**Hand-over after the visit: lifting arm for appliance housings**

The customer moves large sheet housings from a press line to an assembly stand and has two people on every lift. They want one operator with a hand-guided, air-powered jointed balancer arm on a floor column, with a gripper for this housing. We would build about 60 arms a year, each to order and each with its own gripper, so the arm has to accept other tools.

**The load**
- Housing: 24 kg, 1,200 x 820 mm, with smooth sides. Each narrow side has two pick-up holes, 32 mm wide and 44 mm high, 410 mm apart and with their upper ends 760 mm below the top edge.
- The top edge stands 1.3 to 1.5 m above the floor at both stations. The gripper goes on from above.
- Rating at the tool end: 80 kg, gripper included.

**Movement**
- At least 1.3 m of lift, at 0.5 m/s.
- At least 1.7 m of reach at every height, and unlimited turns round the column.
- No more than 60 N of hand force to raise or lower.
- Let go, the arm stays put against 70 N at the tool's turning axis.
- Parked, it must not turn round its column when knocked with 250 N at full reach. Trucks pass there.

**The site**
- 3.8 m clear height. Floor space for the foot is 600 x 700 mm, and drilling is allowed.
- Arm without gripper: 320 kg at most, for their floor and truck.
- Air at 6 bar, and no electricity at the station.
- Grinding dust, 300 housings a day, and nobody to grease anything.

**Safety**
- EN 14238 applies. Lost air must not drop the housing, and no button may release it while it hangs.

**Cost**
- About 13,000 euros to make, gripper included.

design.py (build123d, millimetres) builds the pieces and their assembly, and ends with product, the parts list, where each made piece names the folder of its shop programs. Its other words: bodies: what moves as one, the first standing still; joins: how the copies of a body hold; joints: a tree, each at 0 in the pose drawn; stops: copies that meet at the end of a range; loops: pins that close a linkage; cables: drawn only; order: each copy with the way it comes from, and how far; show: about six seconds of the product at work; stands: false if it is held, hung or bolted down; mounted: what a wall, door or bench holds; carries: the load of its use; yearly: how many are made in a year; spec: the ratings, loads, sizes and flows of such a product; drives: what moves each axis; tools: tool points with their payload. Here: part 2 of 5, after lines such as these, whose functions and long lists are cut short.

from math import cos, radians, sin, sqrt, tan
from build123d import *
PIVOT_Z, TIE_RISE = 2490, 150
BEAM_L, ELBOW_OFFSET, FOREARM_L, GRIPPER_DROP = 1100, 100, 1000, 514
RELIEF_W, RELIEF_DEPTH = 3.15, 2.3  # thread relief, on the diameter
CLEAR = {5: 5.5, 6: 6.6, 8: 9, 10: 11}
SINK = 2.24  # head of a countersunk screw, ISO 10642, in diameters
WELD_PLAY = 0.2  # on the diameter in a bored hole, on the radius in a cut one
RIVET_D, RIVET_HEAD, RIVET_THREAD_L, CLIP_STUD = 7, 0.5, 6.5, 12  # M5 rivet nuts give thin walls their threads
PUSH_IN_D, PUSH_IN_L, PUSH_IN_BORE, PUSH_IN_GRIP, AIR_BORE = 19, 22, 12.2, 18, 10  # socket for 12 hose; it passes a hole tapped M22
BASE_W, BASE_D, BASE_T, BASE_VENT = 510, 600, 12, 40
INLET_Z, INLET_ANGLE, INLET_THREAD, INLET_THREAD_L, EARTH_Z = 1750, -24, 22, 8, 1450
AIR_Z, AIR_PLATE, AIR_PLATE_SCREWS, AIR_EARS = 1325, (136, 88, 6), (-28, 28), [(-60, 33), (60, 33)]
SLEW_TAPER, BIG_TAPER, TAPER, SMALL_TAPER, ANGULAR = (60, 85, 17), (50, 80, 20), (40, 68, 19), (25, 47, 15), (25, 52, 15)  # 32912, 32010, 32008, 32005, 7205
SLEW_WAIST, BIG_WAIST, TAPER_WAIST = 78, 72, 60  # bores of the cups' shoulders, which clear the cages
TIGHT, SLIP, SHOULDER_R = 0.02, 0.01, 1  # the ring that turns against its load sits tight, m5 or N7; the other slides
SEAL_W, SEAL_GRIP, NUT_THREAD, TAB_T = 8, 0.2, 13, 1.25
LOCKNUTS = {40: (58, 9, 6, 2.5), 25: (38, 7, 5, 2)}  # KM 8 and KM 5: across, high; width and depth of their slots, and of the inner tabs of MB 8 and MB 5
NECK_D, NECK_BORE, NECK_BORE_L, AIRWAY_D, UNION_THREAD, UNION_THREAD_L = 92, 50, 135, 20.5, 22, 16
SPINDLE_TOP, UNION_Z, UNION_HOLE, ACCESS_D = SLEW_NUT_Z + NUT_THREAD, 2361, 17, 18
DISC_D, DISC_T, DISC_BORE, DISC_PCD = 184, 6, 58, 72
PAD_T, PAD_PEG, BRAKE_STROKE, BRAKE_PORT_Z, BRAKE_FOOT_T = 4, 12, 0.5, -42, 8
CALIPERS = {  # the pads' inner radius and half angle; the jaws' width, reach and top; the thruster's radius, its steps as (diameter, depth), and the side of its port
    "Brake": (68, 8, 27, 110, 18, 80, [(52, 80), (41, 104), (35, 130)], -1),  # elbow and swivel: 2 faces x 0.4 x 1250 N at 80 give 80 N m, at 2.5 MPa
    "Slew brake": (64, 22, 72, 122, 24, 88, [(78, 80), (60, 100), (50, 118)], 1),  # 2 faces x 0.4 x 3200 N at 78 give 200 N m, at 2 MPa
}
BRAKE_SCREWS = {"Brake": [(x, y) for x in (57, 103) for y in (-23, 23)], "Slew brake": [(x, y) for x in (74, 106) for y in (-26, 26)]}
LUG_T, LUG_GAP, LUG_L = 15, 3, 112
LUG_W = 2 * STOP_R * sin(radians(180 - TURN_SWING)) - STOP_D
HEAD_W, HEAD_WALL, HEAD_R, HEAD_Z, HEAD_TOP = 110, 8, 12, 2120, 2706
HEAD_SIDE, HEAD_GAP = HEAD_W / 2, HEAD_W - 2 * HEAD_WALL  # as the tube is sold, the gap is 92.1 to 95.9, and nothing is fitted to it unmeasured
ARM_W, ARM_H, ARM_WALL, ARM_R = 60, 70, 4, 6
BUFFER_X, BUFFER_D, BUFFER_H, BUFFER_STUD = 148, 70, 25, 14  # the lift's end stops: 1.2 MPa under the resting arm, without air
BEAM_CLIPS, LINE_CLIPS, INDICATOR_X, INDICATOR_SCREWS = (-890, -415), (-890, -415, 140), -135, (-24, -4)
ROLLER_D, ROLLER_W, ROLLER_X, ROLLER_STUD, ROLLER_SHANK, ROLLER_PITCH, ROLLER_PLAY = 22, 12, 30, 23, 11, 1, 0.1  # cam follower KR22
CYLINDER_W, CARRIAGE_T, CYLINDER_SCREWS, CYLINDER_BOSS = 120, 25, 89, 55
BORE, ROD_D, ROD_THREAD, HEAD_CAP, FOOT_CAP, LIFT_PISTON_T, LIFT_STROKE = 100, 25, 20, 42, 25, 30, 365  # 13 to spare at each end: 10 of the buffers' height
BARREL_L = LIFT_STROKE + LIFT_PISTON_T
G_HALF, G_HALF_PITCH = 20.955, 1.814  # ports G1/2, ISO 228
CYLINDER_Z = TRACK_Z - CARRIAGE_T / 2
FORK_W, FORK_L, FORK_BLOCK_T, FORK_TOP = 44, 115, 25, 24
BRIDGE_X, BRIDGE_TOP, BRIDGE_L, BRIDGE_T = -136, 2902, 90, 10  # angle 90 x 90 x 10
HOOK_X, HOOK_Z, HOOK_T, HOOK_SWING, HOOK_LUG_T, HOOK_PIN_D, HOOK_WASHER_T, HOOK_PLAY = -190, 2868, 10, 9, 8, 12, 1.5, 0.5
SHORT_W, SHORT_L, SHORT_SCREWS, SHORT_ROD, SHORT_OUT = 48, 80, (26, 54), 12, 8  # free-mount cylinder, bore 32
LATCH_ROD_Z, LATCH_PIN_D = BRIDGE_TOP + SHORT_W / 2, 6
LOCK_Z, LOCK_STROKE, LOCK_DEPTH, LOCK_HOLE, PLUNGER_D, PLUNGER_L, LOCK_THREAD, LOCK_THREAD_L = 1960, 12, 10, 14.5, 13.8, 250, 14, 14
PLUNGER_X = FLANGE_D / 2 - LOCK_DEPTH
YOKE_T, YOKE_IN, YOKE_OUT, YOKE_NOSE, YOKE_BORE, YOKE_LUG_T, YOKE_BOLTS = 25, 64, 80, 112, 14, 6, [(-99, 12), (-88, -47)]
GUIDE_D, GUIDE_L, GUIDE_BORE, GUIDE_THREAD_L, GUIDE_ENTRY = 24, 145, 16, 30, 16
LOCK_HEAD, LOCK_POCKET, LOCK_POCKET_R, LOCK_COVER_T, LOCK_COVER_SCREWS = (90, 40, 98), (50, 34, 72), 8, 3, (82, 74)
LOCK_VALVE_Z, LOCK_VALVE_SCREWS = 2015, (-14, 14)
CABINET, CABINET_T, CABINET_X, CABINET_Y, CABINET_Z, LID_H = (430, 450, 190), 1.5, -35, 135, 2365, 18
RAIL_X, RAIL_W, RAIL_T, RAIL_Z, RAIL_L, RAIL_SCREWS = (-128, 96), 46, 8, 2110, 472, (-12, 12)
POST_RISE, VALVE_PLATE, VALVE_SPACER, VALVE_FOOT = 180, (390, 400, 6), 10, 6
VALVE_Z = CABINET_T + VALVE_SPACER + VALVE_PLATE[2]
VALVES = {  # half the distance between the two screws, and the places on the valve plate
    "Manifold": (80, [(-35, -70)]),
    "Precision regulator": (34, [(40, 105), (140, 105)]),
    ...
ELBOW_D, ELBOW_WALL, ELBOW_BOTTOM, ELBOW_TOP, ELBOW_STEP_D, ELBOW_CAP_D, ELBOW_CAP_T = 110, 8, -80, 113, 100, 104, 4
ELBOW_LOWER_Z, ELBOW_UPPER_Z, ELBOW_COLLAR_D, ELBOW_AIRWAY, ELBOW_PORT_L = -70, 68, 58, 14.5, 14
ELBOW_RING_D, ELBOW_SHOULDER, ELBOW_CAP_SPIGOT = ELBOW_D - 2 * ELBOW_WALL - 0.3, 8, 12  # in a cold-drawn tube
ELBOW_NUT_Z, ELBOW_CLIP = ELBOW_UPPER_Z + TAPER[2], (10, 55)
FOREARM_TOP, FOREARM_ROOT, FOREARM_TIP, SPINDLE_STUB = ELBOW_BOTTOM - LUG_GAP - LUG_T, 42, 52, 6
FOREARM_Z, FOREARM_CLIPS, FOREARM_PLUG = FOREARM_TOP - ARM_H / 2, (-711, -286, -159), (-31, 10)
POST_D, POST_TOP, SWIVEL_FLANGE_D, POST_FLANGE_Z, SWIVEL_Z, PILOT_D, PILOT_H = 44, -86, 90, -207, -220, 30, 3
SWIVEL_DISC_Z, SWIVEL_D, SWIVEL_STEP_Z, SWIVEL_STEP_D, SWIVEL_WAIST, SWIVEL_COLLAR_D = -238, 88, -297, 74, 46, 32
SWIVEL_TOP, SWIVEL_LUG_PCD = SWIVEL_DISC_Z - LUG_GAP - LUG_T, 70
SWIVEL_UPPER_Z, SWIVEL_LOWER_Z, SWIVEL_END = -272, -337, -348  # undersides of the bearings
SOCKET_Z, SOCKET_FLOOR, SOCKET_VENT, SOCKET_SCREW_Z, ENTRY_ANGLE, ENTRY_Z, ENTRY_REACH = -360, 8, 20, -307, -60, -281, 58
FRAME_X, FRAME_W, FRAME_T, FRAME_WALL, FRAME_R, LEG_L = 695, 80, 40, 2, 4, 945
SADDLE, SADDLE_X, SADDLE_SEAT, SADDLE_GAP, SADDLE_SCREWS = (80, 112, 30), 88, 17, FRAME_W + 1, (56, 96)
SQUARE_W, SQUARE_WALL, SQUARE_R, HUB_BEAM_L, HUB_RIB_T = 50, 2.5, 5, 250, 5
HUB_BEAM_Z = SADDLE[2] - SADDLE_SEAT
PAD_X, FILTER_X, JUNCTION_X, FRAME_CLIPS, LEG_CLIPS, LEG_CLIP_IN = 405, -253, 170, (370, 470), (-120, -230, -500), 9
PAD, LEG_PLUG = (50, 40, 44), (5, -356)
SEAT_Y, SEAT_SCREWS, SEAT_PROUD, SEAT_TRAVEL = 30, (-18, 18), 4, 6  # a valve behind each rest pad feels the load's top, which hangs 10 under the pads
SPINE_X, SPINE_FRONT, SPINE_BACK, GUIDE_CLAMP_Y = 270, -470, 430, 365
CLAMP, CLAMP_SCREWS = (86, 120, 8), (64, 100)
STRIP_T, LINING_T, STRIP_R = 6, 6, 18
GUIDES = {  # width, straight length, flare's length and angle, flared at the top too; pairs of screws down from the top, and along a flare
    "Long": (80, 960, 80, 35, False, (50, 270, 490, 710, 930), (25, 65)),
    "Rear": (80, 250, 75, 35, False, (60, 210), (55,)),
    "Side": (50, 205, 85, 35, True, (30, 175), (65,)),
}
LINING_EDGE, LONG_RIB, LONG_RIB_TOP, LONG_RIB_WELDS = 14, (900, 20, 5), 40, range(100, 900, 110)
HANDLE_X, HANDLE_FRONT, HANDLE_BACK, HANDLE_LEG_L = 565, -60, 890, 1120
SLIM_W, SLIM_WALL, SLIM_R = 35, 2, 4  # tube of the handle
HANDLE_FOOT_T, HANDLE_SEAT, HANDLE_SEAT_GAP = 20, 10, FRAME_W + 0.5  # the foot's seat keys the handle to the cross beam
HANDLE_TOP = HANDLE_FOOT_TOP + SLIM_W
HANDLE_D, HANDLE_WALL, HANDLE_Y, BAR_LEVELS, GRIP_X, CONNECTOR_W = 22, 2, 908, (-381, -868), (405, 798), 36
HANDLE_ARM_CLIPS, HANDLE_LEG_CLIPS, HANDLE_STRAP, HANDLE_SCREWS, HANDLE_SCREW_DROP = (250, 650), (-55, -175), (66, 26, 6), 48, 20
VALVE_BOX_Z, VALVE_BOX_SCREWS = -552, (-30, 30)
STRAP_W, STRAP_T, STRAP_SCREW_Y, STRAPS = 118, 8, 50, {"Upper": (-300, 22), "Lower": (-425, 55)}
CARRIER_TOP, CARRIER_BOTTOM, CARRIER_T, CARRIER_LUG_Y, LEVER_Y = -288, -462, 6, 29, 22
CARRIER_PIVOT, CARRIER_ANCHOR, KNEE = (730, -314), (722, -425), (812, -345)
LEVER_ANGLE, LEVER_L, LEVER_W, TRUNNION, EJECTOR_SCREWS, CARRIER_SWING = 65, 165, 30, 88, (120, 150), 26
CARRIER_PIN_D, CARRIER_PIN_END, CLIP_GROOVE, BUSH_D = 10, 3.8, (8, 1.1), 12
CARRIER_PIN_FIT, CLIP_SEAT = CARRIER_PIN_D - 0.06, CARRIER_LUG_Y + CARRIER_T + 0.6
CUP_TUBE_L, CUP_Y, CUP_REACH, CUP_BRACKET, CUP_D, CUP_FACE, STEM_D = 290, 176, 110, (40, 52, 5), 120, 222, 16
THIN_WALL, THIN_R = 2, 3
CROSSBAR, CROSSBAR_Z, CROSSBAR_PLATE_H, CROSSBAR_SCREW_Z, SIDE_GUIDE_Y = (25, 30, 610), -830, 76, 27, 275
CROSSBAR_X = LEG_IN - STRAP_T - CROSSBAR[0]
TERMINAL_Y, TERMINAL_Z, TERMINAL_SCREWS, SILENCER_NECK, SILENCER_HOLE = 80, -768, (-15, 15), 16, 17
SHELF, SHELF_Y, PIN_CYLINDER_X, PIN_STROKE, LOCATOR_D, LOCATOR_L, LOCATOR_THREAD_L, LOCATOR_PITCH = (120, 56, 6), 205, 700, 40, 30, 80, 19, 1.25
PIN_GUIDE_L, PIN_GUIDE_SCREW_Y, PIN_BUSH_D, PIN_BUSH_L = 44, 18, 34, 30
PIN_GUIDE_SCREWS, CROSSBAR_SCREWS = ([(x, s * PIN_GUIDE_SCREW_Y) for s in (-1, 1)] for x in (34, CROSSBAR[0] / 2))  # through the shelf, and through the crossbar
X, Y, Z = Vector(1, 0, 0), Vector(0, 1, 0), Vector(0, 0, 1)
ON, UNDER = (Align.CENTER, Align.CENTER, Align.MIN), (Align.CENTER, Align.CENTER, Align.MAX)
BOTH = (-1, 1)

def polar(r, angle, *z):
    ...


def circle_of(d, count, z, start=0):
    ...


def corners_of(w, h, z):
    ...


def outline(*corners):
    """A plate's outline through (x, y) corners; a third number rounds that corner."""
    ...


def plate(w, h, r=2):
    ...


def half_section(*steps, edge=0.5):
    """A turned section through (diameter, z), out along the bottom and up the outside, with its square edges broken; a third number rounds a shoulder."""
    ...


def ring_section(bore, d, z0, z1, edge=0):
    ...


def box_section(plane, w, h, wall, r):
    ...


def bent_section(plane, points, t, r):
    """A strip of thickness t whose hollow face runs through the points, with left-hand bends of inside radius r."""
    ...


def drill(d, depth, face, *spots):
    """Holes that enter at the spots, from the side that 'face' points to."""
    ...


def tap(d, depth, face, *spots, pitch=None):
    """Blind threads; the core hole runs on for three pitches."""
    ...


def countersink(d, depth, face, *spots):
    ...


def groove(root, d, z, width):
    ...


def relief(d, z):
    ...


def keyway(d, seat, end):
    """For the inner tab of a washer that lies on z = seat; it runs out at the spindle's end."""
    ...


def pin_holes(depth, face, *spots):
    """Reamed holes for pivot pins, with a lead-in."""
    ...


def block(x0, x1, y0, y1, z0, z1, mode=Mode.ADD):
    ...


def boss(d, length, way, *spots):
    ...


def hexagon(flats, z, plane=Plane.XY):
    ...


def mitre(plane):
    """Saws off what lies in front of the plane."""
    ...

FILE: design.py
def make_lower_elbow_ring():
    """Carries the lower cup and the seal"""
    seat, step, cup = BIG_TAPER[1] - TIGHT, ELBOW_BOTTOM + DISC_T, ELBOW_LOWER_Z + BIG_TAPER[2]
    top = cup + ELBOW_SHOULDER
    with BuildPart() as part:
        revolve(half_section((seat, ELBOW_BOTTOM), (ELBOW_STEP_D, ELBOW_BOTTOM), (ELBOW_STEP_D, step), (ELBOW_RING_D, step), (ELBOW_RING_D, top),
                             (BIG_WAIST, top), (BIG_WAIST, cup), (seat, cup), edge=0.8), Axis.Z)
    return part.part


def make_upper_elbow_ring():
    """Carries the upper cup"""
    seat, bottom, top = TAPER[1] - TIGHT, ELBOW_UPPER_Z - ELBOW_SHOULDER, ELBOW_NUT_Z - 3
    with BuildPart() as part:
        revolve(half_section((TAPER_WAIST, bottom), (ELBOW_RING_D, bottom), (ELBOW_RING_D, top), (seat, top), (seat, ELBOW_UPPER_Z), (TAPER_WAIST, ELBOW_UPPER_Z), edge=0.8), Axis.Z)
    return part.part


def make_elbow_cheek():
    front, t = sqrt((ELBOW_D / 2) ** 2 - (HEAD_GAP / 2) ** 2) - ELBOW_OFFSET, HEAD_WALL
    with BuildPart() as part:
        extrude(outline((front, -30), (38, -30, 4), (38, TIE_RISE + 40, 14), (-35, TIE_RISE + 40, 8), (front, 154, 8)), t)
        pin_holes(t, Z, (0, 0, t), (0, TIE_RISE, t))
        drill(5, t, Z, (*ELBOW_CLIP, t))
    return part.part


def make_elbow_cap():
    with BuildPart() as part:
        revolve(half_section((8, -ELBOW_CAP_SPIGOT), (ELBOW_RING_D, -ELBOW_CAP_SPIGOT), (ELBOW_RING_D, 0), (ELBOW_CAP_D, 0), (ELBOW_CAP_D, ELBOW_CAP_T), (8, ELBOW_CAP_T)), Axis.Z)
    return part.part


def make_elbow_spindle():
    """Welded through the forearm's root, and hollow for the brake's line. The rated load bends its lower seat with 73 MPa"""
    bottom, top, seat_end = FOREARM_TOP - ARM_H - SPINDLE_STUB, ELBOW_NUT_Z + NUT_THREAD, ELBOW_LOWER_Z + BIG_TAPER[2] + 2
    big, small = BIG_TAPER[0] - SLIP, TAPER[0] - SLIP
    with BuildPart() as part:
        revolve(half_section((ELBOW_AIRWAY, bottom), (POST_D, bottom), (POST_D, FOREARM_TOP), (ELBOW_COLLAR_D, FOREARM_TOP), (ELBOW_COLLAR_D, ELBOW_LOWER_Z),
                             (big, ELBOW_LOWER_Z, SHOULDER_R), (big, seat_end), (small, ELBOW_UPPER_Z - 2), (small, top), (ELBOW_AIRWAY, top), edge=0.8), Axis.Z)
        relief(TAPER[0], ELBOW_NUT_Z - RELIEF_W)
        keyway(TAPER[0], ELBOW_NUT_Z, top)
        drill(16, ELBOW_PORT_L, -Z, (0, 0, bottom))
    return part.part


def make_forearm():
    top = ARM_H / 2
    with BuildPart() as part:
        extrude(box_section(Plane.YZ.offset(-FOREARM_L - FOREARM_TIP), ARM_W, ARM_H, ARM_WALL, ARM_R), FOREARM_TIP + FOREARM_L + FOREARM_ROOT)
        drill(POST_D + WELD_PLAY, ARM_H, Z, (0, 0, top), (-FOREARM_L, 0, top))
        drill(RIVET_D, ARM_WALL, -Z, *[(x, 0, -top) for x in FOREARM_CLIPS])
        drill(8, ARM_WALL, -Y, (FOREARM_PLUG[0], -ARM_W / 2, FOREARM_PLUG[1]))
    return part.part


def make_swivel_post():
    pilot = SWIVEL_Z + PILOT_H + 1
    with BuildPart() as part:
        revolve(half_section((0, pilot), (PILOT_D, pilot), (PILOT_D, SWIVEL_Z), (SWIVEL_FLANGE_D, SWIVEL_Z), (SWIVEL_FLANGE_D, POST_FLANGE_Z), (POST_D, POST_FLANGE_Z),
                             (POST_D, POST_TOP), (0, POST_TOP), edge=0.8), Axis.Z)
        drill(6, POST_FLANGE_Z - SWIVEL_Z, -Z, *circle_of(DISC_PCD, 6, SWIVEL_Z))
    return part.part


def make_swivel_spindle():
    d, collar, seat, flange = ANGULAR[0], SWIVEL_COLLAR_D, SWIVEL_UPPER_Z + ANGULAR[2], SWIVEL_DISC_Z + DISC_T
    pilot, top = PILOT_D - 0.05, SWIVEL_Z + PILOT_H
    with BuildPart() as part:
        revolve(half_section((0, SWIVEL_END), (d, SWIVEL_END), (d, seat, SHOULDER_R), (collar, seat), (collar, SWIVEL_DISC_Z), (DISC_BORE, SWIVEL_DISC_Z), (DISC_BORE, flange),
                             (SWIVEL_FLANGE_D, flange), (SWIVEL_FLANGE_D, SWIVEL_Z), (pilot, SWIVEL_Z), (pilot, top), (0, top)), Axis.Z)
        relief(d, SWIVEL_LOWER_Z)
        keyway(d, SWIVEL_LOWER_Z, SWIVEL_END)
        drill(CLEAR[6], SWIVEL_Z - flange, Z, *circle_of(DISC_PCD, 6, SWIVEL_Z))
    return part.part


def make_swivel_sleeve():
    """Between the inner rings, and as long as the housing's waist, so that the nut is drawn tight"""
    with BuildPart() as part:
        revolve(ring_section(ANGULAR[0] + 0.1, SWIVEL_COLLAR_D, SWIVEL_LOWER_Z + ANGULAR[2], SWIVEL_UPPER_Z, 0.5), Axis.Z)
    return part.part


def make_swivel_housing():
    """Its step is the tool flange: 74 across, with six M6 round it. It ends above the nut, which a spanner reaches from all sides."""
    seat, lower, step = ANGULAR[1] - TIGHT, SWIVEL_LOWER_Z + ANGULAR[2], SWIVEL_STEP_D - 0.06
    with BuildPart() as part:
        revolve(half_section((seat, SWIVEL_LOWER_Z), (step, SWIVEL_LOWER_Z), (step, SWIVEL_STEP_Z), (SWIVEL_D, SWIVEL_STEP_Z), (SWIVEL_D, SWIVEL_TOP), (seat, SWIVEL_TOP),
                             (seat, SWIVEL_UPPER_Z), (SWIVEL_WAIST, SWIVEL_UPPER_Z), (SWIVEL_WAIST, lower), (seat, lower), edge=0.8), Axis.Z)
        tap(6, 12, Z, *circle_of(SWIVEL_LUG_PCD, 6, SWIVEL_TOP))
        for x, y, z in circle_of(step, 6, SOCKET_SCREW_Z, 30):
            drill(6, (step - SWIVEL_WAIST) / 2 + 1, (x, y, 0), (x, y, z))
        tap(8, 12, polar(1, ENTRY_ANGLE), polar(SWIVEL_D / 2, ENTRY_ANGLE, ENTRY_Z))
    return part.part


# ---------------------------------------------------------------- Gripper frame

def make_hub_socket():
    floor, vent = SOCKET_Z + SOCKET_FLOOR, SOCKET_VENT
    with BuildPart() as part:
        revolve(half_section((vent, SOCKET_Z), (SWIVEL_D, SOCKET_Z), (SWIVEL_D, SWIVEL_STEP_Z), (SWIVEL_STEP_D, SWIVEL_STEP_Z), (SWIVEL_STEP_D, floor), (vent, floor), edge=0.8), Axis.Z)
        for x, y, z in circle_of(SWIVEL_D, 6, SOCKET_SCREW_Z, 30):
            drill(CLEAR[6], (SWIVEL_D - SWIVEL_STEP_D) / 2 + 1, (x, y, 0), (x, y, z))
    return part.part


HUB_POST_Z = HUB_BEAM_Z + SQUARE_W
HUB_POST_L = GRIPPER_DROP + SOCKET_Z - HUB_POST_Z


def make_hub_post():
    with BuildPart() as part:
        extrude(box_section(Plane.XY, SQUARE_W, SQUARE_W, SQUARE_WALL, SQUARE_R), HUB_POST_L)
    return part.part


def make_hub_beam():
    with BuildPart() as part:
        extrude(box_section(Plane.YZ, SQUARE_W, SQUARE_W, SQUARE_WALL, SQUARE_R), HUB_BEAM_L / 2, both=True)
    return part.part


def make_hub_rib():
    with BuildPart() as part:
        extrude(outline((-100, 25, 3), (110, 25, 3), (110, 42, 3), (12, 145, 3), (-22, 145, 3), (-22, 114, 10), (-100, 36, 3)), HUB_RIB_T)
    return part.part


def make_saddle(size, seat, gap, screws, hole):
    """A block that straddles the cross beam."""
    length, w, h = size
    with BuildPart() as part:
        Box(length, w, h, align=ON)
        block(-length / 2, length / 2, -gap / 2, gap / 2, h - seat, h, Mode.SUBTRACT)
        drill(hole, h, Z, *corners_of(*screws, h))
    return part.part


def make_hub_saddle(hole=8):
    return make_saddle(SADDLE, SADDLE_SEAT, SADDLE_GAP, SADDLE_SCREWS, hole)


def make_hub_clamp():
    return make_hub_saddle(CLEAR[8])


def make_cross_beam():
    side, top = FRAME_W / 2, FRAME_T / 2
    with BuildPart() as part:
        extrude(box_section(Plane.YZ, FRAME_W, FRAME_T, FRAME_WALL, FRAME_R), FRAME_X, both=True)
        for s in BOTH:
            mitre(Plane((s * (FRAME_X - top), 0, 0), z_dir=(s, 0, -1)))
            drill(RIVET_D, FRAME_WALL, -Z, (s * PAD_X, 0, -top), *[(s * PAD_X + x, SEAT_Y, -top) for x in SEAT_SCREWS])
            drill(RIVET_D, FRAME_WALL, -s * Y, *[(s * x, -s * side, 0) for x in FRAME_CLIPS])
        drill(RIVET_D, FRAME_WALL, Z, (FILTER_X, 0, top), (JUNCTION_X, 0, top))
    return part.part


def make_leg():
    half = FRAME_T / 2
    with BuildPart() as part:
        extrude(box_section(Plane.XY, FRAME_T, FRAME_W, FRAME_WALL, FRAME_R), -LEG_L)
        mitre(Plane((0, 0, -half), z_dir=(-1, 0, 1)))
        drill(RIVET_D, FRAME_WALL, -Y, *[(half - LEG_CLIP_IN, -FRAME_W / 2, z) for z in LEG_CLIPS])
        drill(8, FRAME_WALL, Y, (LEG_PLUG[0], FRAME_W / 2, LEG_PLUG[1]))
    return part.part


def make_spine():
    with BuildPart() as part:
        extrude(box_section(Plane.XY, SQUARE_W, SQUARE_W, SQUARE_WALL, SQUARE_R), SPINE_BACK - SPINE_FRONT)
    return part.part


def make_clamp_plate():
    w, length, t = CLAMP
    with BuildPart() as part:
        extrude(plate(w, length), t)
        drill(CLEAR[8], t, Z, *corners_of(*CLAMP_SCREWS, t))
    return part.part


def guide_path(kind, out=0, start=0):
    """A guide's hollow face in (x, z), or what lies 'out' from it: down from z = 0, flaring toward +x."""
    _, straight, flare, angle, twice, *_ = GUIDES[kind]
    run, spread = polar(flare, angle)
    past = out * tan(radians(angle / 2))
    tip_x, tip_z = spread - out * cos(radians(angle)), run + out * sin(radians(angle))
    top = [(tip_x, tip_z), (-out, past)] if twice else [(-out, -start)]
    return [*top, (-out, -straight - past), (tip_x, -straight - tip_z)]


def guide_screws(kind, out):
    """Each lining screw's point on the face that lies 'out' from the hollow one, and the way that face looks."""
    width, straight, _, angle, twice, levels, on_flare = GUIDES[kind]
    pairs = [(Vector(-out, 0, -z), -X) for z in levels]
    for s, z in ((-1, -straight), (1, 0))[:1 + twice]:
        along, face = Vector(sin(radians(angle)), 0, s * cos(radians(angle))), Vector(-cos(radians(angle)), 0, s * sin(radians(angle)))
        pairs += [(Vector(0, 0, z) + along * distance + face * out, face) for distance in on_flare]
    return [(spot + Y * s * (width / 2 - LINING_EDGE), face) for spot, face in pairs for s in BOTH]


def make_strip(kind):
    with BuildPart() as part:
        extrude(bent_section(Plane.XZ, guide_path(kind), STRIP_T, STRIP_R), GUIDES[kind][0] / 2, both=True)
        for spot, face in guide_screws(kind, STRIP_T):
            drill(5, STRIP_T, face, spot)
    return part.part


LINING_START = CLAMP[2] + 20  # a hanging guide's lining begins below its clamp


def make_lining(kind):
    with BuildPart() as part:
        extrude(bent_section(Plane.XZ, guide_path(kind, STRIP_T, LINING_START), LINING_T, STRIP_R + STRIP_T), GUIDES[kind][0] / 2, both=True)
        for spot, face in guide_screws(kind, STRIP_T + LINING_T):
            countersink(5, LINING_T, face, spot)
    return part.part


def make_long_strip():
    return make_strip("Long")


def make_long_rib():
    """Stiffens the long guide; plug-welded to its back."""
    length, w, t = LONG_RIB
    with BuildPart() as part:
        extrude(outline((0, -w / 2, 4), (length, -w / 2, 4), (length, w / 2, 4), (0, w / 2, 4)), t)
        drill(8, t, Z, *[(x, 0, t) for x in LONG_RIB_WELDS])
    return part.part


def make_rear_strip():
    return make_strip("Rear")


def make_side_strip():
    return make_strip("Side")


def make_long_lining():
    return make_lining("Long")


def make_rear_lining():
    return make_lining("Rear")


def make_side_lining():
    return make_lining("Side")


# ---------------------------------------------------------------- Handle

def make_handle_arm():
    """The origin is the middle of its mitre; it runs toward -y."""
    half, corner = SLIM_W / 2, HANDLE_BACK - SLIM_W / 2
    with BuildPart() as part:
        extrude(box_section(Plane.XZ.offset(-half), SLIM_W, SLIM_W, SLIM_WALL, SLIM_R), HANDLE_BACK - HANDLE_FRONT)
        mitre(Plane((0, 0, 0), z_dir=(0, 1, -1)))
        drill(RIVET_D, SLIM_WALL, -X, *[(-half, y - corner, 0) for y in HANDLE_ARM_CLIPS])
    return part.part


def make_handle_leg():
    half, corner = SLIM_W / 2, HANDLE_TOP - SLIM_W / 2
    with BuildPart() as part:
        extrude(box_section(Plane.XY.offset(half), SLIM_W, SLIM_W, SLIM_WALL, SLIM_R), -HANDLE_LEG_L)
        mitre(Plane((0, 0, 0), z_dir=(0, -1, 1)))
        drill(RIVET_D, SLIM_WALL, -X, *[(-half, 0, z - corner) for z in HANDLE_LEG_CLIPS])
        for d, s in ((CLEAR[5], 1), (CLEAR[10], -1)):  # the screws' heads go in through the far wall
            drill(d, SLIM_WALL, s * X, *[(s * half, 0, VALVE_BOX_Z + z - corner) for z in VALVE_BOX_SCREWS])
    return part.part


def make_handle_foot():
    return make_saddle((*CLAMP[:2], HANDLE_FOOT_T), HANDLE_SEAT, HANDLE_SEAT_GAP, CLAMP_SCREWS, CLEAR[8])


HANDLE_BAR_L = GRIP_X[1] - GRIP_X[0] + CONNECTOR_W
HANDLE_GRIP_L = BAR_LEVELS[0] - BAR_LEVELS[1] - CONNECTOR_W


def make_handle_bar(length=HANDLE_BAR_L):
    with BuildPart() as part:
        revolve(ring_section(HANDLE_D - 2 * HANDLE_WALL, HANDLE_D, 0, length), Axis.Z)
    return part.part


def make_handle_grip():
    return make_handle_bar(HANDLE_GRIP_L)


def make_handle_strap():
    w, h, t = HANDLE_STRAP
    with BuildPart() as part:
        extrude(plate(w, h, 3), t)
        drill(CLEAR[6], t, Z, *[(s * HANDLE_SCREWS / 2, 0, t) for s in BOTH])
    return part.part


# ---------------------------------------------------------------- Cup carriers

def make_upper_strap(which="Upper"):
    with BuildPart() as part:
        extrude(plate(STRAP_W, STRAPS[which][1], 3), STRAP_T)
        drill(CLEAR[8], STRAP_T, Z, *[(s * STRAP_SCREW_Y, 0, STRAP_T) for s in BOTH])
    return part.part


def make_lower_strap():
    return make_upper_strap("Lower")


def make_carrier_base():
    w = STRAP_W / 2
    with BuildPart() as part:
        extrude(outline((-w, CARRIER_BOTTOM, 3), (w, CARRIER_BOTTOM, 3), (w, CARRIER_TOP, 3), (-w, CARRIER_TOP, 3)), STRAP_T)
        drill(CLEAR[8], STRAP_T, Z, *[(s * STRAP_SCREW_Y, z, STRAP_T) for s in BOTH for z, _ in STRAPS.values()])
    return part.part


def make_carrier_lug():
    back, t = FRAME_X + STRAP_T, CARRIER_T
    with BuildPart() as part:
        with BuildSketch():
            add(outline((back, CARRIER_BOTTOM + 6), (790, -446, 10), (828, -420, 6), (828, -398, 6), (812, -392, 6), (806, -334, 20), (752, CARRIER_TOP - 6, 15), (back, CARRIER_TOP - 6)))
            with Locations((748, -368), (782, -368)):
                SlotOverall(48, 14, rotation=90, mode=Mode.SUBTRACT)
        extrude(amount=t)
        drill(CARRIER_PIN_D, t, Z, (*CARRIER_PIVOT, t), (*CARRIER_ANCHOR, t))
    return part.part


def on_lever(distance):
    """A point on the lever's lower arm, in (x, z)."""
    run, drop = polar(distance, LEVER_ANGLE)
    return (KNEE[0] + run, KNEE[1] - drop)


def make_carrier_lever():
    t, pivot, knee = CARRIER_T, Vector(CARRIER_PIVOT), Vector(KNEE)
    with BuildPart() as part:
        with BuildSketch():
            SlotCenterPoint((pivot + knee) / 2, knee, LEVER_W)
            with Locations(KNEE):
                Rectangle(LEVER_L, LEVER_W, rotation=-LEVER_ANGLE, align=(Align.MIN, Align.CENTER))
        extrude(amount=t)
        drill(BUSH_D, t, Z, (*CARRIER_PIVOT, t), (*on_lever(TRUNNION), t))
        drill(5, t, Z, *[(*on_lever(d), t) for d in EJECTOR_SCREWS])
    return part.part


def make_cup_tube():
    with BuildPart() as part:
        extrude(box_section(Plane.XY, LEVER_W, LEVER_W, THIN_WALL, THIN_R), CUP_TUBE_L / 2, both=True)
        drill(7, THIN_WALL, X, *[(LEVER_W / 2, 0, s * (CUP_TUBE_L / 2 - 12)) for s in BOTH])  # they drain the plating bath
    return part.part


CUP_BRACKET_R = 10
CUP_BRACKET_PATH = [(CUP_BRACKET[2], LEVER_W / 2 + 5), (CUP_BRACKET[2], -CUP_REACH), (CUP_BRACKET[1], -CUP_REACH)]


def make_cup_bracket():
    """The origin is the middle of the tube's end; the foot stands out along +x."""
    w, _, t = CUP_BRACKET
    with BuildPart() as part:
        extrude(bent_section(Plane.XZ, CUP_BRACKET_PATH, t, CUP_BRACKET_R), w / 2, both=True)
        drill(STEM_D + 0.5, t, -Z, (CUP_Y - CUP_TUBE_L / 2, 0, -CUP_REACH - t))
    return part.part


def make_carrier_pin():
    d, (root, width), end = CARRIER_PIN_FIT, CLIP_GROOVE, CLIP_SEAT + CARRIER_PIN_END
    with BuildPart() as part:
        revolve(ring_section(0, d, -end, end, 0.5), Axis.Z)
        groove(root, d, CLIP_SEAT, width)  # DIN 6799, size 8
        groove(root, d, -CLIP_SEAT - width, width)
    return part.part


# ---------------------------------------------------------------- Crossbars and locking pins

def make_crossbar():
    w, h, length = CROSSBAR
    with BuildPart() as part:
        extrude(box_section(Plane.XY, w, h, THIN_WALL, THIN_R), length / 2, both=True)
        drill(CLEAR[5], h, Y, *[(x - w / 2, h / 2, s * SHELF_Y + y) for s in BOTH for x, y in CROSSBAR_SCREWS])
    return part.part


def make_crossbar_plate():
    with BuildPart() as part:
        extrude(plate(STRAP_W, CROSSBAR_PLATE_H + 4, 3), STRAP_T)
        drill(CLEAR[8], STRAP_T, Z, *corners_of(2 * STRAP_SCREW_Y, 2 * CROSSBAR_SCREW_Z, STRAP_T))
    return part.part


def make_terminal_plate():
    w, h, rise, t = STRAP_W / 2, CROSSBAR_PLATE_H / 2 + 2, TERMINAL_Z - CROSSBAR_Z, STRAP_T
    with BuildPart() as part:
        extrude(outline((-w, -h, 3), (w, -h, 3), (w, h, 8), (TERMINAL_Y + 28, h, 3), (TERMINAL_Y + 28, rise + 22, 3), (20, rise + 22, 6), (-w, h, 6)), t)
        drill(CLEAR[8], t, Z, *corners_of(2 * STRAP_SCREW_Y, 2 * CROSSBAR_SCREW_Z, t))
        drill(CLEAR[5], t, Z, *[(TERMINAL_Y + y, rise, t) for y in TERMINAL_SCREWS])
        drill(SILENCER_HOLE, t, Z, (TERMINAL_Y, rise, t))
    return part.part


SHELF_X = CROSSBAR_X + CROSSBAR[0]


def make_pin_shelf():
    length, w, t = SHELF
    with BuildPart() as part:
        extrude(outline((0, -w / 2), (length, -w / 2, 4), (length, w / 2, 4), (0, w / 2)), t)
        drill(CLEAR[5], t, Z, *[(PIN_CYLINDER_X - SHELF_X + x, 0, t) for x in SHORT_SCREWS])
        drill(CLEAR[5], t, Z, *[(x - CROSSBAR[0], y, t) for x, y in PIN_GUIDE_SCREWS])
    return part.part


def make_pin_guide():
    """Its bush carries the locking pin and the load; the cylinder only pushes"""
    with BuildPart() as part:
        Box(SHORT_W, SHORT_W, PIN_GUIDE_L, align=ON)
        drill(PIN_BUSH_D, PIN_GUIDE_L, Z, (0, 0, PIN_GUIDE_L))
        tap(5, 12, Y, *[(x, SHORT_W / 2, z) for z, x in PIN_GUIDE_SCREWS + CROSSBAR_SCREWS])
    return part.part


def make_locking_pin():
    d = LOCATOR_D - 0.08
    with BuildPart() as part:
        revolve(half_section((0, 0), (d, 0), (d, LOCATOR_L - 6), (LOCATOR_D - 8, LOCATOR_L), (0, LOCATOR_L)), Axis.Z)
        tap(10, LOCATOR_THREAD_L, -Z, (0, 0, 0), pitch=LOCATOR_PITCH)
    return part.part


# ---------------------------------------------------------------- Standard parts

CAP_HEAD = {5: (8.5, 5, 4), 6: (10, 6, 5), 8: (13, 8, 6), 10: (16, 10, 8)}  # across, high, key
BUTTON_HEAD = {5: (9.5, 2.75, 3), 6: (10.5, 3.3, 4), 8: (14, 4.4, 5), 10: (17.5, 5.5, 6)}
HEX_FLATS = {8: 13, 10: 16, 16: 24, 20: 30, 24: 36, 30: 46}


def make_screw(standard, d, length):
    shank = [(0, -length), (d - 1.2, -length), (d, 0.6 - length)]
    with BuildPart() as part:
        if standard == "ISO4017":
            revolve(half_section(*shank, (d, 0), (0, 0), edge=0), Axis.Z)
            extrude(hexagon(HEX_FLATS[d], 0), 0.66 * d)
        else:
            across, high, key = CAP_HEAD[d] if standard == "ISO4762" else BUTTON_HEAD[d]
            head = {"ISO4762": [(d, 0), (across, 0), (across, 0.9 * high), (0.9 * across, high)],
                    "ISO7380": [(d, 0), (across, 0), (across, 0.15 * high), (0.9 * across, 0.4 * high), (0.7 * across, 0.75 * high), (0.45 * across, high)],
                    "ISO10642": [(d, (1 - SINK) * d / 2), (SINK * d, 0)]}[standard]
            top = head[-1][1]
            revolve(half_section(*shank, *head, (0, top), edge=0), Axis.Z)
            extrude(hexagon(key, top), -0.55 * high, mode=Mode.SUBTRACT)
    return part.part


def make_nut(d, high, insert=0):
    """'insert' is the height of the collar that holds a nylon ring."""
    with BuildPart() as part:
        extrude(hexagon(HEX_FLATS[d], 0), high)
        revolve(ring_section(d, HEX_FLATS[d] * 1.16, 0, high, 0.08 * d), Axis.Z, mode=Mode.INTERSECT)
        if insert:
            revolve(half_section((d, high), (0.94 * HEX_FLATS[d], high), (0.8 * HEX_FLATS[d], high + insert), (d, high + insert), edge=0), Axis.Z)
    return part.part


def make_rivet_nut(length):
    """Drawn without the bulge that setting raises behind the wall"""
    with BuildPart() as part:
        revolve(half_section((5, -length), (RIVET_D + 0.04, -length), (RIVET_D + 0.04, 0), (RIVET_D + 1, 0), (RIVET_D + 1, RIVET_HEAD), (5, RIVET_HEAD), edge=0), Axis.Z)
    return part.part


def make_set_screw(d, length):
    with BuildPart() as part:
        revolve(half_section((0, -length), (d - 1.2, -length), (d, 0.6 - length), (d, 0), (0, 0), edge=0), Axis.Z)
        extrude(hexagon(d / 2, 0), -0.6 * d, mode=Mode.SUBTRACT)
    return part.part


def make_ring(bore, d, high, edge=0):
    with BuildPart() as part:
        revolve(ring_section(bore, d, 0, high, edge), Axis.Z)
    return part.part


def make_dowel(d, length):
    with BuildPart() as part:
        revolve(ring_section(0, d, 0, length, 0.1 * d), Axis.Z)
    return part.part


def make_locknut(thread):
    d, high, slot, depth = LOCKNUTS[thread]
    with BuildPart() as part:
        revolve(ring_section(thread, d, 0, high, 0.8), Axis.Z)
        with PolarLocations(d / 2, 4):
            Box(2 * depth, slot, high, align=ON, mode=Mode.SUBTRACT)
    return part.part


def make_tab_washer(thread):
    """Its inner tab lies in the keyway, and an outer one is bent up into a slot of the nut. The others are drawn flat"""
    d, high, slot, depth = LOCKNUTS[thread]
    root = d / 2 - depth + 0.1
    with BuildPart() as part:
        revolve(ring_section(thread + 0.1, 2 * root + 1, 0, TAB_T), Axis.Z)
        with PolarLocations(d / 2 - 1, 12, 360 / 13, 360 * 12 / 13):
            Box(6, slot - 1, TAB_T, align=ON)
        block(thread / 2 - depth, root, -slot / 2, slot / 2, 0, TAB_T)
        block(root, root + TAB_T, (1 - slot) / 2, (slot - 1) / 2, 0, TAB_T + high / 2)
    return part.part


def make_e_clip():
    with BuildPart() as part:
        revolve(ring_section(CLIP_GROOVE[0], 16, 0, 1), Axis.Z)
        block(-8, 0, -3.9, 3.9, 0, 1, Mode.SUBTRACT)
    return part.part


def make_bearing_half(size, outer):
    """A taper roller or angular-contact bearing, its outer ring's back on z = 0. Rollers, balls and cage are drawn as part of the inner ring"""
    bore, d, width = size
    small, cup, rib = bore + 0.55 * (d - bore), 0.77 * width, bore + 0.35 * (d - bore)
    race = [(small + 0.5 * z, z) for z in (0, cup)]
    with BuildPart() as part:
        steps = [race[0], (d, 0), (d, cup), race[1]] if outer else [(bore, 0), *race, (rib, cup + 1.5), (rib, width), (bore, width)]
        revolve(half_section(*steps, edge=SHOULDER_R), Axis.Z)
    return part.part


def make_anchor():
    """The head and washer of an M16 floor anchor."""
    with BuildPart() as part:
        revolve(half_section((0, -BASE_T), (16, -BASE_T), (16, 0), (44, 0), (44, 3), (30, 3), (24, 8), (0, 8)), Axis.Z)
        extrude(hexagon(10, 8), -6, mode=Mode.SUBTRACT)
    return part.part


def make_shoulder_screw(d, shoulder, thread, thread_l, high):
    """The origin is the face of its shoulder."""
    head = d + 6
    with BuildPart() as part:
        revolve(half_section((0, -thread_l), (thread, -thread_l), (thread, 0), (d - 0.04, 0), (d - 0.04, shoulder), (head, shoulder), (head, shoulder + high), (0, shoulder + high)), Axis.Z)
        extrude(hexagon(d / 2, shoulder + high), -0.6 * high, mode=Mode.SUBTRACT)
    return part.part

def make_cam_follower():
    """Its roller is drawn in one piece with its stud"""
    with BuildPart() as part:
        revolve(half_section((0, -ROLLER_STUD), (10, -ROLLER_STUD), (10, 0), (15, 0), (15, 1), (ROLLER_D, 1), (ROLLER_D, 1 + ROLLER_W), (0, 1 + ROLLER_W)), Axis.Z)
        extrude(hexagon(5, 1 + ROLLER_W), -4, mode=Mode.SUBTRACT)
    return part.part


def make_lift_buffer():
    """The steel plate that holds its stud is not drawn"""
    with BuildPart() as part:
        revolve(half_section((0, -BUFFER_STUD), (10, -BUFFER_STUD), (10, 0), (BUFFER_D, 0), (BUFFER_D, BUFFER_H, 2), (0, BUFFER_H)), Axis.Z)
    return part.part


def make_stud_block(w, d, h, r):
    """A moulded block on an M5 stud."""
    with BuildPart() as part:
        extrude(plate(w, d, r), h)
        fillet(part.edges().group_by(Axis.Z)[-1], r - 1)
        boss(5, CLIP_STUD, -Z, (0, 0, 0))
    return part.part


def make_plug(w, h, wall, r):
    """Its gripping ribs are drawn as one smooth wall"""
    with BuildPart() as part:
        extrude(plate(w, h, r), 4)
        extrude(plate(w - 2 * wall + 0.08, h - 2 * wall + 0.08, r - wall + 0.04), -12)
        extrude(plate(w - 2 * wall - 4, h - 2 * wall - 4, 1), -12, mode=Mode.SUBTRACT)
    return part.part


def make_round_plug():
    shank = HANDLE_D - 2 * HANDLE_WALL + 0.08
    with BuildPart() as part:
        revolve(half_section((0, -10), (shank, -10), (shank, 0), (HANDLE_D, 0), (HANDLE_D, 3), (0, 3)), Axis.Z)
    return part.part


def make_clip(d, high):
    """Holds a line that runs along x, on an M5 stud."""
    wide, high = 4 + d / 2, high - RIVET_HEAD
    with BuildPart() as part:
        block(-wide / 2, wide / 2, -wide / 2, wide / 2, 0, high - d / 2)
        boss(d + 8, wide, X, (-wide / 2, 0, high))
        drill(d + 0.6, wide, X, (wide / 2, 0, high))
        boss(5, CLIP_STUD, -Z, (0, 0, 0))
    return part.part


def make_grommet(hole, bore, high, t=CABINET_T):
    with BuildPart() as part:
        revolve(half_section((bore, -t - 3), (hole, -t - 3), (hole + 2, -t), (hole, -t), (hole, 0), (hole + 6, 0), (hole + 6, high), (bore, high)), Axis.Z)
    return part.part


POST_L = CABINET[2] - VALVE_Z


def make_spacer_post():
    with BuildPart() as part:
        extrude(hexagon(10, 0), POST_L)
        boss(6, VALVE_Z + RAIL_T - 0.5, -Z, (0, 0, 0))
        drill(6, 14, Z, (0, 0, POST_L))
    return part.part


# ---------------------------------------------------------------- Brake calipers

def pad_middle(kind):
    return (CALIPERS[kind][0] + DISC_D / 2) / 2


def brake_port(kind):
    *_, r, ((d, _), *_), side = CALIPERS[kind]
    return Vector(r, side * (d / 2 + 1), BRAKE_PORT_Z), side * Y


def make_brake_body(kind):
    """The origin is the middle of the disc's underside."""
    pad_r, _, width, reach, top, r, steps, _ = CALIPERS[kind]
    front, throat, foot, lift, peg = pad_r - 1, DISC_D / 2 + 2, -LUG_GAP - LUG_T, PAD_T + BRAKE_STROKE, PAD_PEG / 2 + 0.1
    port, face = brake_port(kind)
    with BuildPart() as part:
        extrude(Plane.XZ * outline((front, foot), (reach, foot), (reach, top, 6), (front, top, 2), (front, DISC_T + lift), (throat, DISC_T + lift), (throat, -lift), (front, -lift)), width / 2, both=True)
        block(pad_middle(kind) - peg, pad_middle(kind) + peg, -peg, peg, -lift - PAD_T, DISC_T + lift + PAD_T, Mode.SUBTRACT)
        for d, depth in steps:
            boss(d, depth + foot, -Z, (r, 0, foot))
        boss(14, 6, -face, port)  # a flat face, on which the fitting seals
        drill(5, 6, face, port)
        if kind == "Brake":
            extrude(Pos(r, 0, foot) * plate(LUG_W, LUG_W, 4), -BRAKE_FOOT_T)
            drill(CLEAR[6], BRAKE_FOOT_T, Z, *[(*spot, foot) for spot in BRAKE_SCREWS[kind]])
        else:
            drill(6, 12, Z, *[(*spot, top) for spot in BRAKE_SCREWS[kind]])
    return part.part


def make_brake_pad(kind):
    pad_r, angle, *_ = CALIPERS[kind]
    peg = PAD_PEG / 2
    with BuildPart() as part:
        revolve(Rot(0, 0, -angle) * ring_section(2 * pad_r, DISC_D - 2, 0, PAD_T), Axis.Z, 2 * angle)
        block(pad_middle(kind) - peg, pad_middle(kind) + peg, -peg, peg, PAD_T, 2 * PAD_T)
    return part.part


# ---------------------------------------------------------------- Cylinders

def make_lift_cylinder():
    """End caps and tie rods; the origin is the top face."""
    foot, half = -HEAD_CAP - BARREL_L, CYLINDER_W / 2
    with BuildPart() as part:
        extrude(plate(CYLINDER_W, CYLINDER_W, 8), -HEAD_CAP)
        extrude(Plane.XY.offset(foot) * plate(CYLINDER_W, CYLINDER_W, 8), -FOOT_CAP)
        boss(10, BARREL_L, Z, *corners_of(CYLINDER_SCREWS, CYLINDER_SCREWS, foot))
        boss(18, 14, -Z, *corners_of(CYLINDER_SCREWS, CYLINDER_SCREWS, foot - FOOT_CAP))
        boss(CYLINDER_BOSS, 30, Z, (0, 0, 0))
        boss(28, 20, -Z, (0, 0, foot - FOOT_CAP))  # silencer on the vented side
        drill(G_HALF, 14, X, (half, 0, -HEAD_CAP / 2))  # the port of the rod side
        drill(ROD_D + 0.1, HEAD_CAP + 30, Z, (0, 0, 30))
        drill(10, 20, Z, *corners_of(CYLINDER_SCREWS, CYLINDER_SCREWS, 0))
    return part.part


BLOCKING_OUT, BLOCKING_REACH, BLOCKING_PORTS, HOSE_BREAK_L = 15, 34, (21, 9), 36


def make_blocking_valve():
    """Shuts the air in the cylinder unless its pilot has pressure. The second small port senses the cylinder's pressure, through a jet of 0.5."""
    with BuildPart() as part:
        boss(G_HALF, 11, -Z, (0, 0, 0))
        Cylinder(14, 2 * BLOCKING_OUT, align=ON)
        boss(26, BLOCKING_REACH, X, (0, 0, BLOCKING_OUT))
        boss(9, 20, Y, *[(0, 0, z) for z in BLOCKING_PORTS])
        drill(G_HALF, 14, X, (BLOCKING_REACH, 0, BLOCKING_OUT))
    return part.part


def make_hose_break_valve():
    """Snaps shut if more than 450 l/min leave the cylinder; lowering at 30 m/min takes 300."""
    with BuildPart() as part:
        boss(G_HALF, 11, -Z, (0, 0, 0))
        extrude(hexagon(24, 0), 12)
        Cylinder(PUSH_IN_D / 2, HOSE_BREAK_L, align=ON)
    return part.part


def make_lift_barrel():
    with BuildPart() as part:
        revolve(ring_section(BORE, BORE + 8, -HEAD_CAP - BARREL_L, -HEAD_CAP), Axis.Z)
    return part.part


ROD_END_Z, ROD_THREAD_L = FORK_BLOCK_T - FORK_L + 2, 40


def make_lift_rod():
    """Piston and rod, from the fork's pin."""
    crown = CYLINDER_Z - HEAD_CAP - (BARREL_L - LIFT_PISTON_T) / 2 - PIVOT_Z
    skirt, shoulder = crown - LIFT_PISTON_T, ROD_END_Z - ROD_THREAD_L
    with BuildPart() as part:
        revolve(half_section((0, skirt), (BORE - 0.1, skirt), (BORE - 0.1, crown), (ROD_D, crown), (ROD_D, shoulder), (ROD_THREAD, shoulder), (ROD_THREAD, ROD_END_Z), (0, ROD_END_Z)), Axis.Z)
    return part.part


SHORT_PISTON, SHORT_BACK, SHORT_PORT, SHORT_VENT, LATCH_STROKE = 12, 62, 70, 12, 10


def make_short_cylinder(stroke, ports=(SHORT_PORT,)):
    """Its rod comes out toward -x; it is screwed down by its underside."""
    half = SHORT_W / 2
    with BuildPart() as part:
        extrude(Plane.YZ * plate(SHORT_W, SHORT_W, 5), SHORT_L)
        for s in BOTH:  # slots for sensors
            block(0, SHORT_L, s * half - 3, s * half + 3, -3, 3, Mode.SUBTRACT)
        boss(12, 10, Z, *[(x, 0, half) for x in ports])
        drill(5, 6, Z, *[(x, 0, half + 10) for x in ports])
        drill(32, SHORT_PISTON + stroke, X, (SHORT_BACK, 0, 0))
        drill(SHORT_ROD + 0.1, SHORT_BACK - 1, -X, (0, 0, 0))
        drill(5, 7.5, -Z, *[(x, 0, -half) for x in SHORT_SCREWS])
    return part.part


def make_short_rod(clevis=False):
    pin = HOOK_X - BRIDGE_X
    with BuildPart() as part:
        boss(31.9, SHORT_PISTON, -X, (SHORT_BACK, 0, 0))
        boss(SHORT_ROD, SHORT_BACK + SHORT_OUT, -X, (SHORT_BACK, 0, 0))
        boss(10, 16, -X, (-SHORT_OUT, 0, 0))
        if clevis:
            block(pin - 7, -SHORT_OUT - 12, -10, 10, -7, 7)
            block(pin - 7, pin + 22, -HOOK_T / 2 - 0.3, HOOK_T / 2 + 0.3, -7, 7, Mode.SUBTRACT)
            boss(LATCH_PIN_D, 22, Y, (pin, -11, 0))
    return part.part


SWITCH_X, SWITCH_PORTS, SWITCH_H = SHORT_BACK - PIN_STROKE - SHORT_PISTON / 2, (-7, 7), 18


def make_pin_switch():
    """Clamped in the cylinder's slot. The piston's magnet opens it within 2 of the end of the stroke, with the pin out"""
    with BuildPart() as part:
        block(-14, 14, -3, 3, -3, 0)
        block(-14, 14, -5, 5, 0, 12)
        boss(6, SWITCH_H, Z, *[(x, 0, 0) for x in SWITCH_PORTS])
    return part.part


LOCK_ROD_OUT, LOCK_PORT = YOKE_NOSE + GUIDE_L + LOCK_HEAD[0] - PLUNGER_X - PLUNGER_L, (-30, 0, 92)


def make_lock_cylinder():
    with BuildPart() as part:
        extrude(plate(40, 40, 4), 130)
        boss(LOCK_THREAD, LOCK_THREAD_L, -Z, (0, 0, 0))
        boss(16, 10, X, LOCK_PORT)
        drill(5, 6, -X, LOCK_PORT)
        drill(20, 10 + LOCK_STROKE, -Z, (0, 0, 70))
        drill(6.1, 71 + LOCK_THREAD_L, -Z, (0, 0, -LOCK_THREAD_L))
    return part.part


def make_lock_rod():
    with BuildPart() as part:
        revolve(half_section((0, -LOCK_ROD_OUT - 10), (5, -LOCK_ROD_OUT - 10), (5, -LOCK_ROD_OUT), (6, -LOCK_ROD_OUT), (6, 70), (19.9, 70), (19.9, 80), (0, 80), edge=0), Axis.Z)
    return part.part


CARRIER_SPAN = Vector(on_lever(TRUNNION)) - Vector(CARRIER_ANCHOR)
CARRIER_STROKE, CARRIER_D, CARRIER_NOSE, CARRIER_PISTON_X, CARRIER_END, CARRIER_PORTS = 50, 25, -56, -36, 48, (30, 42)
TRUNNION_Y, TRUNNION_THREAD_L = LEVER_Y - 0.5, 10


def make_carrier_cylinder():
    """The origin is its trunnion; the rod comes out toward -x."""
    with BuildPart() as part:
        boss(CARRIER_D, CARRIER_END - CARRIER_NOSE, X, (CARRIER_NOSE, 0, 0))
        block(-10, 10, -TRUNNION_Y, TRUNNION_Y, -16, 16)
        boss(9, CARRIER_D / 2 + 8, Z, *[(x, 0, 0) for x in CARRIER_PORTS])
        for s in BOTH:
            drill(8, TRUNNION_THREAD_L, s * Y, (0, s * TRUNNION_Y, 0))
        drill(20, SHORT_PISTON + CARRIER_STROKE, -X, (CARRIER_PISTON_X, 0, 0))
        drill(8.1, 30, -X, (CARRIER_NOSE, 0, 0))
    return part.part


def make_carrier_rod():
    eye, span = CARRIER_LUG_Y - 0.5, CARRIER_SPAN.length
    with BuildPart() as part:
        boss(19.9, SHORT_PISTON, X, (CARRIER_PISTON_X, 0, 0))
        boss(8, span + CARRIER_PISTON_X, X, (-span, 0, 0))
        boss(20, 2 * eye, Y, (-span, -eye, 0))
        drill(CARRIER_PIN_D, 2 * eye, Y, (-span, eye, 0))
    return part.part


# ---------------------------------------------------------------- Valves and fittings

INLET_ELBOW, AIR_ELBOW, CAP_ELBOW, LOCK_THROTTLE, JUNCTION_H = (44, 26), (15, 16), (22, 20), (26, 30), 60  # elbows: height and reach
AIR_DEPTH, AIR_TOP, AIR_KNOBS, AIR_OUTLET = 30, 34, (-27, 25), (78, 14)


def make_air_unit():
    with BuildPart() as part:
        block(-68, 68, 26, 40, 0, VALVE_FOOT)
        block(-54, -2, -19, AIR_TOP, 0, 54)  # shut-off valve
        block(-2, 54, -19, AIR_TOP, 0, 2 * AIR_DEPTH)  # filter regulator
        boss(43, 104, -Y, (AIR_KNOBS[1], -19, AIR_DEPTH))  # bowl
        boss(12, 116, -Y, (AIR_KNOBS[1], -19, AIR_DEPTH))  # drain
        boss(13, 50, -Y, (AIR_KNOBS[0], -19, AIR_DEPTH))  # silencer
        boss(40, 12, Z, (AIR_KNOBS[1], 0, 2 * AIR_DEPTH))  # gauge
        drill(34, 2, Z, (AIR_KNOBS[1], 0, 2 * AIR_DEPTH + 12))
        boss(18, 40, -X, (-54, -2, AIR_DEPTH))  # G1/2 coupling for the 6 bar supply
        boss(16, 18, -Y, (-84, -2, AIR_DEPTH))  # its mouth points down
        boss(18, 33, X, (54, -2, AIR_DEPTH))
        boss(16, 16, -Y, (*AIR_OUTLET, AIR_DEPTH))
        drill(CLEAR[5], VALVE_FOOT, Z, *[(*ear, VALVE_FOOT) for ear in AIR_EARS])
    return part.part


def make_knob(d, high):
    with BuildPart() as part:
        revolve(ring_section(0, d, 0, high, 2), Axis.Z)
        with PolarLocations(d / 2 + 1, 12):
            Cylinder(2.5, high, align=ON, mode=Mode.SUBTRACT)
    return part.part


def make_air_elbow(thread, thread_l, high, reach):
    d = 0.62 * high
    with BuildPart() as part:
        boss(thread, thread_l, -Z, (0, 0, 0))
        extrude(hexagon(thread + 4, 0), 0.25 * high)
        Cylinder(d / 2, high, align=ON)
        boss(0.9 * d, reach, X, (0, 0, 0.66 * high))
    return part.part


def push_in_socket(z):
    """For the hose inside the column, under a thread that ends at z"""
    boss(PUSH_IN_D, PUSH_IN_L, -Z, (0, 0, z))
    drill(PUSH_IN_BORE, PUSH_IN_GRIP, -Z, (0, 0, z - PUSH_IN_L))


def make_inlet_elbow():
    """The hose is drawn out through the tapped hole and pushed in; its socket swivels as the elbow is screwed home."""
    high, reach = INLET_ELBOW
    with BuildPart() as part:
        add(make_air_elbow(INLET_THREAD, INLET_THREAD_L, high, reach))
        push_in_socket(-INLET_THREAD_L)
        drill(AIR_BORE, 0.66 * high + AIR_BORE / 2 + INLET_THREAD_L + PUSH_IN_L, -Z, (0, 0, -INLET_THREAD_L - PUSH_IN_L))
        drill(AIR_BORE, reach, X, (reach, 0, 0.66 * high))
    return part.part


UNION_NUT, UNION_STUB, UNION_PORT, UNION_W, NIPPLE_Y = 10, 12, UNION_Z - SPINDLE_TOP, 32, HEAD_SIDE + 1
UNION_STEM, UNION_TOP = UNION_PORT - 9, UNION_PORT + 17


def make_union_stem():
    """The hose is pushed into it first, and fed down the spindle."""
    with BuildPart() as part:
        boss(UNION_THREAD, UNION_STUB, -Z, (0, 0, 0))
        push_in_socket(-UNION_STUB)
        extrude(hexagon(41, 0), UNION_NUT)  # a deep socket passes over the housing
        Cylinder(9, UNION_STEM, align=ON)
        drill(AIR_BORE, UNION_STEM + UNION_STUB + PUSH_IN_L, Z, (0, 0, UNION_STEM))
    return part.part


def make_union_housing():
    with BuildPart() as part:
        extrude(Plane.XY.offset(UNION_NUT + 1) * plate(UNION_W, UNION_W, 8), UNION_TOP - UNION_NUT - 1)
        drill(18.1, UNION_STEM, -Z, (0, 0, 0))
        drill(16, 12, Y, (0, UNION_W / 2, UNION_PORT))
        drill(AIR_BORE, UNION_W / 2, Y, (0, UNION_W / 2, UNION_PORT))
        drill(12, UNION_PORT + 6, -Z, (0, 0, 0))
    return part.part


NIPPLE_L = NIPPLE_Y - UNION_W / 2 + 10


def make_union_nipple():
    """Also keeps the union's housing turning with the head."""
    with BuildPart() as part:
        boss(16, NIPPLE_L, -Z, (0, 0, 0))
        extrude(hexagon(22, 0), 8)
        Cylinder(9, 20, align=ON)
        drill(AIR_BORE, NIPPLE_L + 20, Z, (0, 0, 20))
    return part.part


def make_swivel_fitting():
    with BuildPart() as part:
        revolve(half_section((0, -11), (16, -11), (16, 0), (37, 0), (37, 24), (32, 24), (32, 47), (0, 47)), Axis.Z)
    return part.part


def make_conduit_entry():
    """Ends the conduit at the swivel and hands its lines on; the conduit enters from -x."""
    with BuildPart() as part:
        boss(8, 10, -Z, (0, 0, 0))
        Cylinder(8, ENTRY_REACH, align=ON)
        boss(28, 56, -X, (24, 0, ENTRY_REACH))
    return part.part


def valve_foot(half, w):
    block(-half - 7, half + 7, -w / 2, w / 2, 0, VALVE_FOOT)
    drill(CLEAR[5], VALVE_FOOT, Z, (-half, 0, VALVE_FOOT), (half, 0, VALVE_FOOT))


PORT_Z, MANIFOLD_PORTS, RESERVOIR_PORTS = 52, [18 * k - 63 for k in range(8)], (-10, 10)
PILOT_PORT, SECOND_PORT, OUT_PORT, IN_PORT = -27, -9, 9, 27
MEMORY_PORTS, THROTTLE_PORTS = {"set": -36, "reset": -18, "out": 0, "load": 18, "empty": 36}, (-14, 14)


def valve_ports(*xs):
    boss(12, PORT_Z, Z, *[(x, 0, 0) for x in xs])


def make_manifold():
    with BuildPart() as part:
        valve_foot(VALVES["Manifold"][0], 26)
        block(-72, 72, -13, 13, 0, 34)
        valve_ports(*MANIFOLD_PORTS)
    return part.part


def make_precision_regulator():
    with BuildPart() as part:
        valve_foot(VALVES["Precision regulator"][0], 50)
        block(-25, 25, -25, 25, 0, 44)
        boss(36, 50, Y, (0, 25, 22))  # knob
        boss(40, 20, -Y, (0, -25, 22))  # gauge
        valve_ports(-16, 16)
    return part.part


def make_volume_booster():
    with BuildPart() as part:
        valve_foot(VALVES["Volume booster"][0], 40)
        Cylinder(36, 42, align=ON)
        valve_ports(-25, 0, 25)
    return part.part


def make_logic_valve(piece="Logic valve", w=24):
    with BuildPart() as part:
        valve_foot(VALVES[piece][0], w)
        block(-38, 38, -w / 2, w / 2, 0, 40)
        valve_ports(PILOT_PORT, SECOND_PORT, OUT_PORT, IN_PORT)
    return part.part


def make_memory_valve():
    """Passes the load or the empty pressure. It has two pilots and no spring: a detent keeps the spool where the last pulse put it"""
    with BuildPart() as part:
        valve_foot(VALVES["Memory valve"][0], 24)
        block(-44, 44, -12, 12, 0, 40)
        valve_ports(*MEMORY_PORTS.values())
    return part.part


def make_set_valve(piece):
    """A throttle or a relief valve, with its locked setting screw between the ports"""
    with BuildPart() as part:
        valve_foot(VALVES[piece][0], 26)
        block(-22, 22, -13, 13, 0, 30)
        boss(8, 46, Z, (0, 0, 0))
        valve_ports(*THROTTLE_PORTS)
    return part.part


def make_pilot_reservoir():
    with BuildPart() as part:
        valve_foot(VALVES["Pilot reservoir"][0], 30)
        boss(44, 150, Y, (0, -75, 24))
        valve_ports(*RESERVOIR_PORTS)
    return part.part


def make_non_return_valve():
    with BuildPart() as part:
        valve_foot(VALVES["Non-return valve"][0], 26)
        block(-20, 20, -13, 13, 0, 36)
        valve_ports(*RESERVOIR_PORTS)
    return part.part


def make_sensing_valve():
    """Switches at a pilot pressure that its screw sets."""
    with BuildPart() as part:
        valve_foot(VALVES["Sensing valve"][0], 22)
        block(-34, 34, -11, 11, 0, 40)
        boss(8, 48, Z, (SECOND_PORT, 0, 0))
        valve_ports(PILOT_PORT, OUT_PORT, IN_PORT)
    return part.part


def make_lock_valve():
    with BuildPart() as part:
        valve_foot(LOCK_VALVE_SCREWS[1], 20)
        block(-8, 8, -10, 10, 0, 56)
        boss(10, 9, X, (0, 0, 42))
        boss(10, 18, -Y, (0, 0, 30))
    return part.part


INDICATOR_PORT = 22


def make_brake_indicator():
    """Shows that the line to the elbow and swivel brakes has pressure."""
    with BuildPart() as part:
        block(-32, 32, -16, 16, 0, VALVE_FOOT)
        block(-32, 10, 6, 16, 0, 20)
        block(-32, 10, -16, -6, 0, 20)
        drill(CLEAR[5], VALVE_FOOT, Z, *[(x, 0, VALVE_FOOT) for x in INDICATOR_SCREWS])
        drill(5, 5, Z, (INDICATOR_PORT, 0, VALVE_FOOT))
    return part.part


def make_air_filter():
    with BuildPart() as part:
        revolve(half_section((0, -CLIP_STUD), (5, -CLIP_STUD), (5, 0), (30, 0), (30, 24), (48, 24), (48, 58), (38, 70), (0, 70)), Axis.Z)
        boss(16, 84, X, (-42, 0, 12))
    return part.part
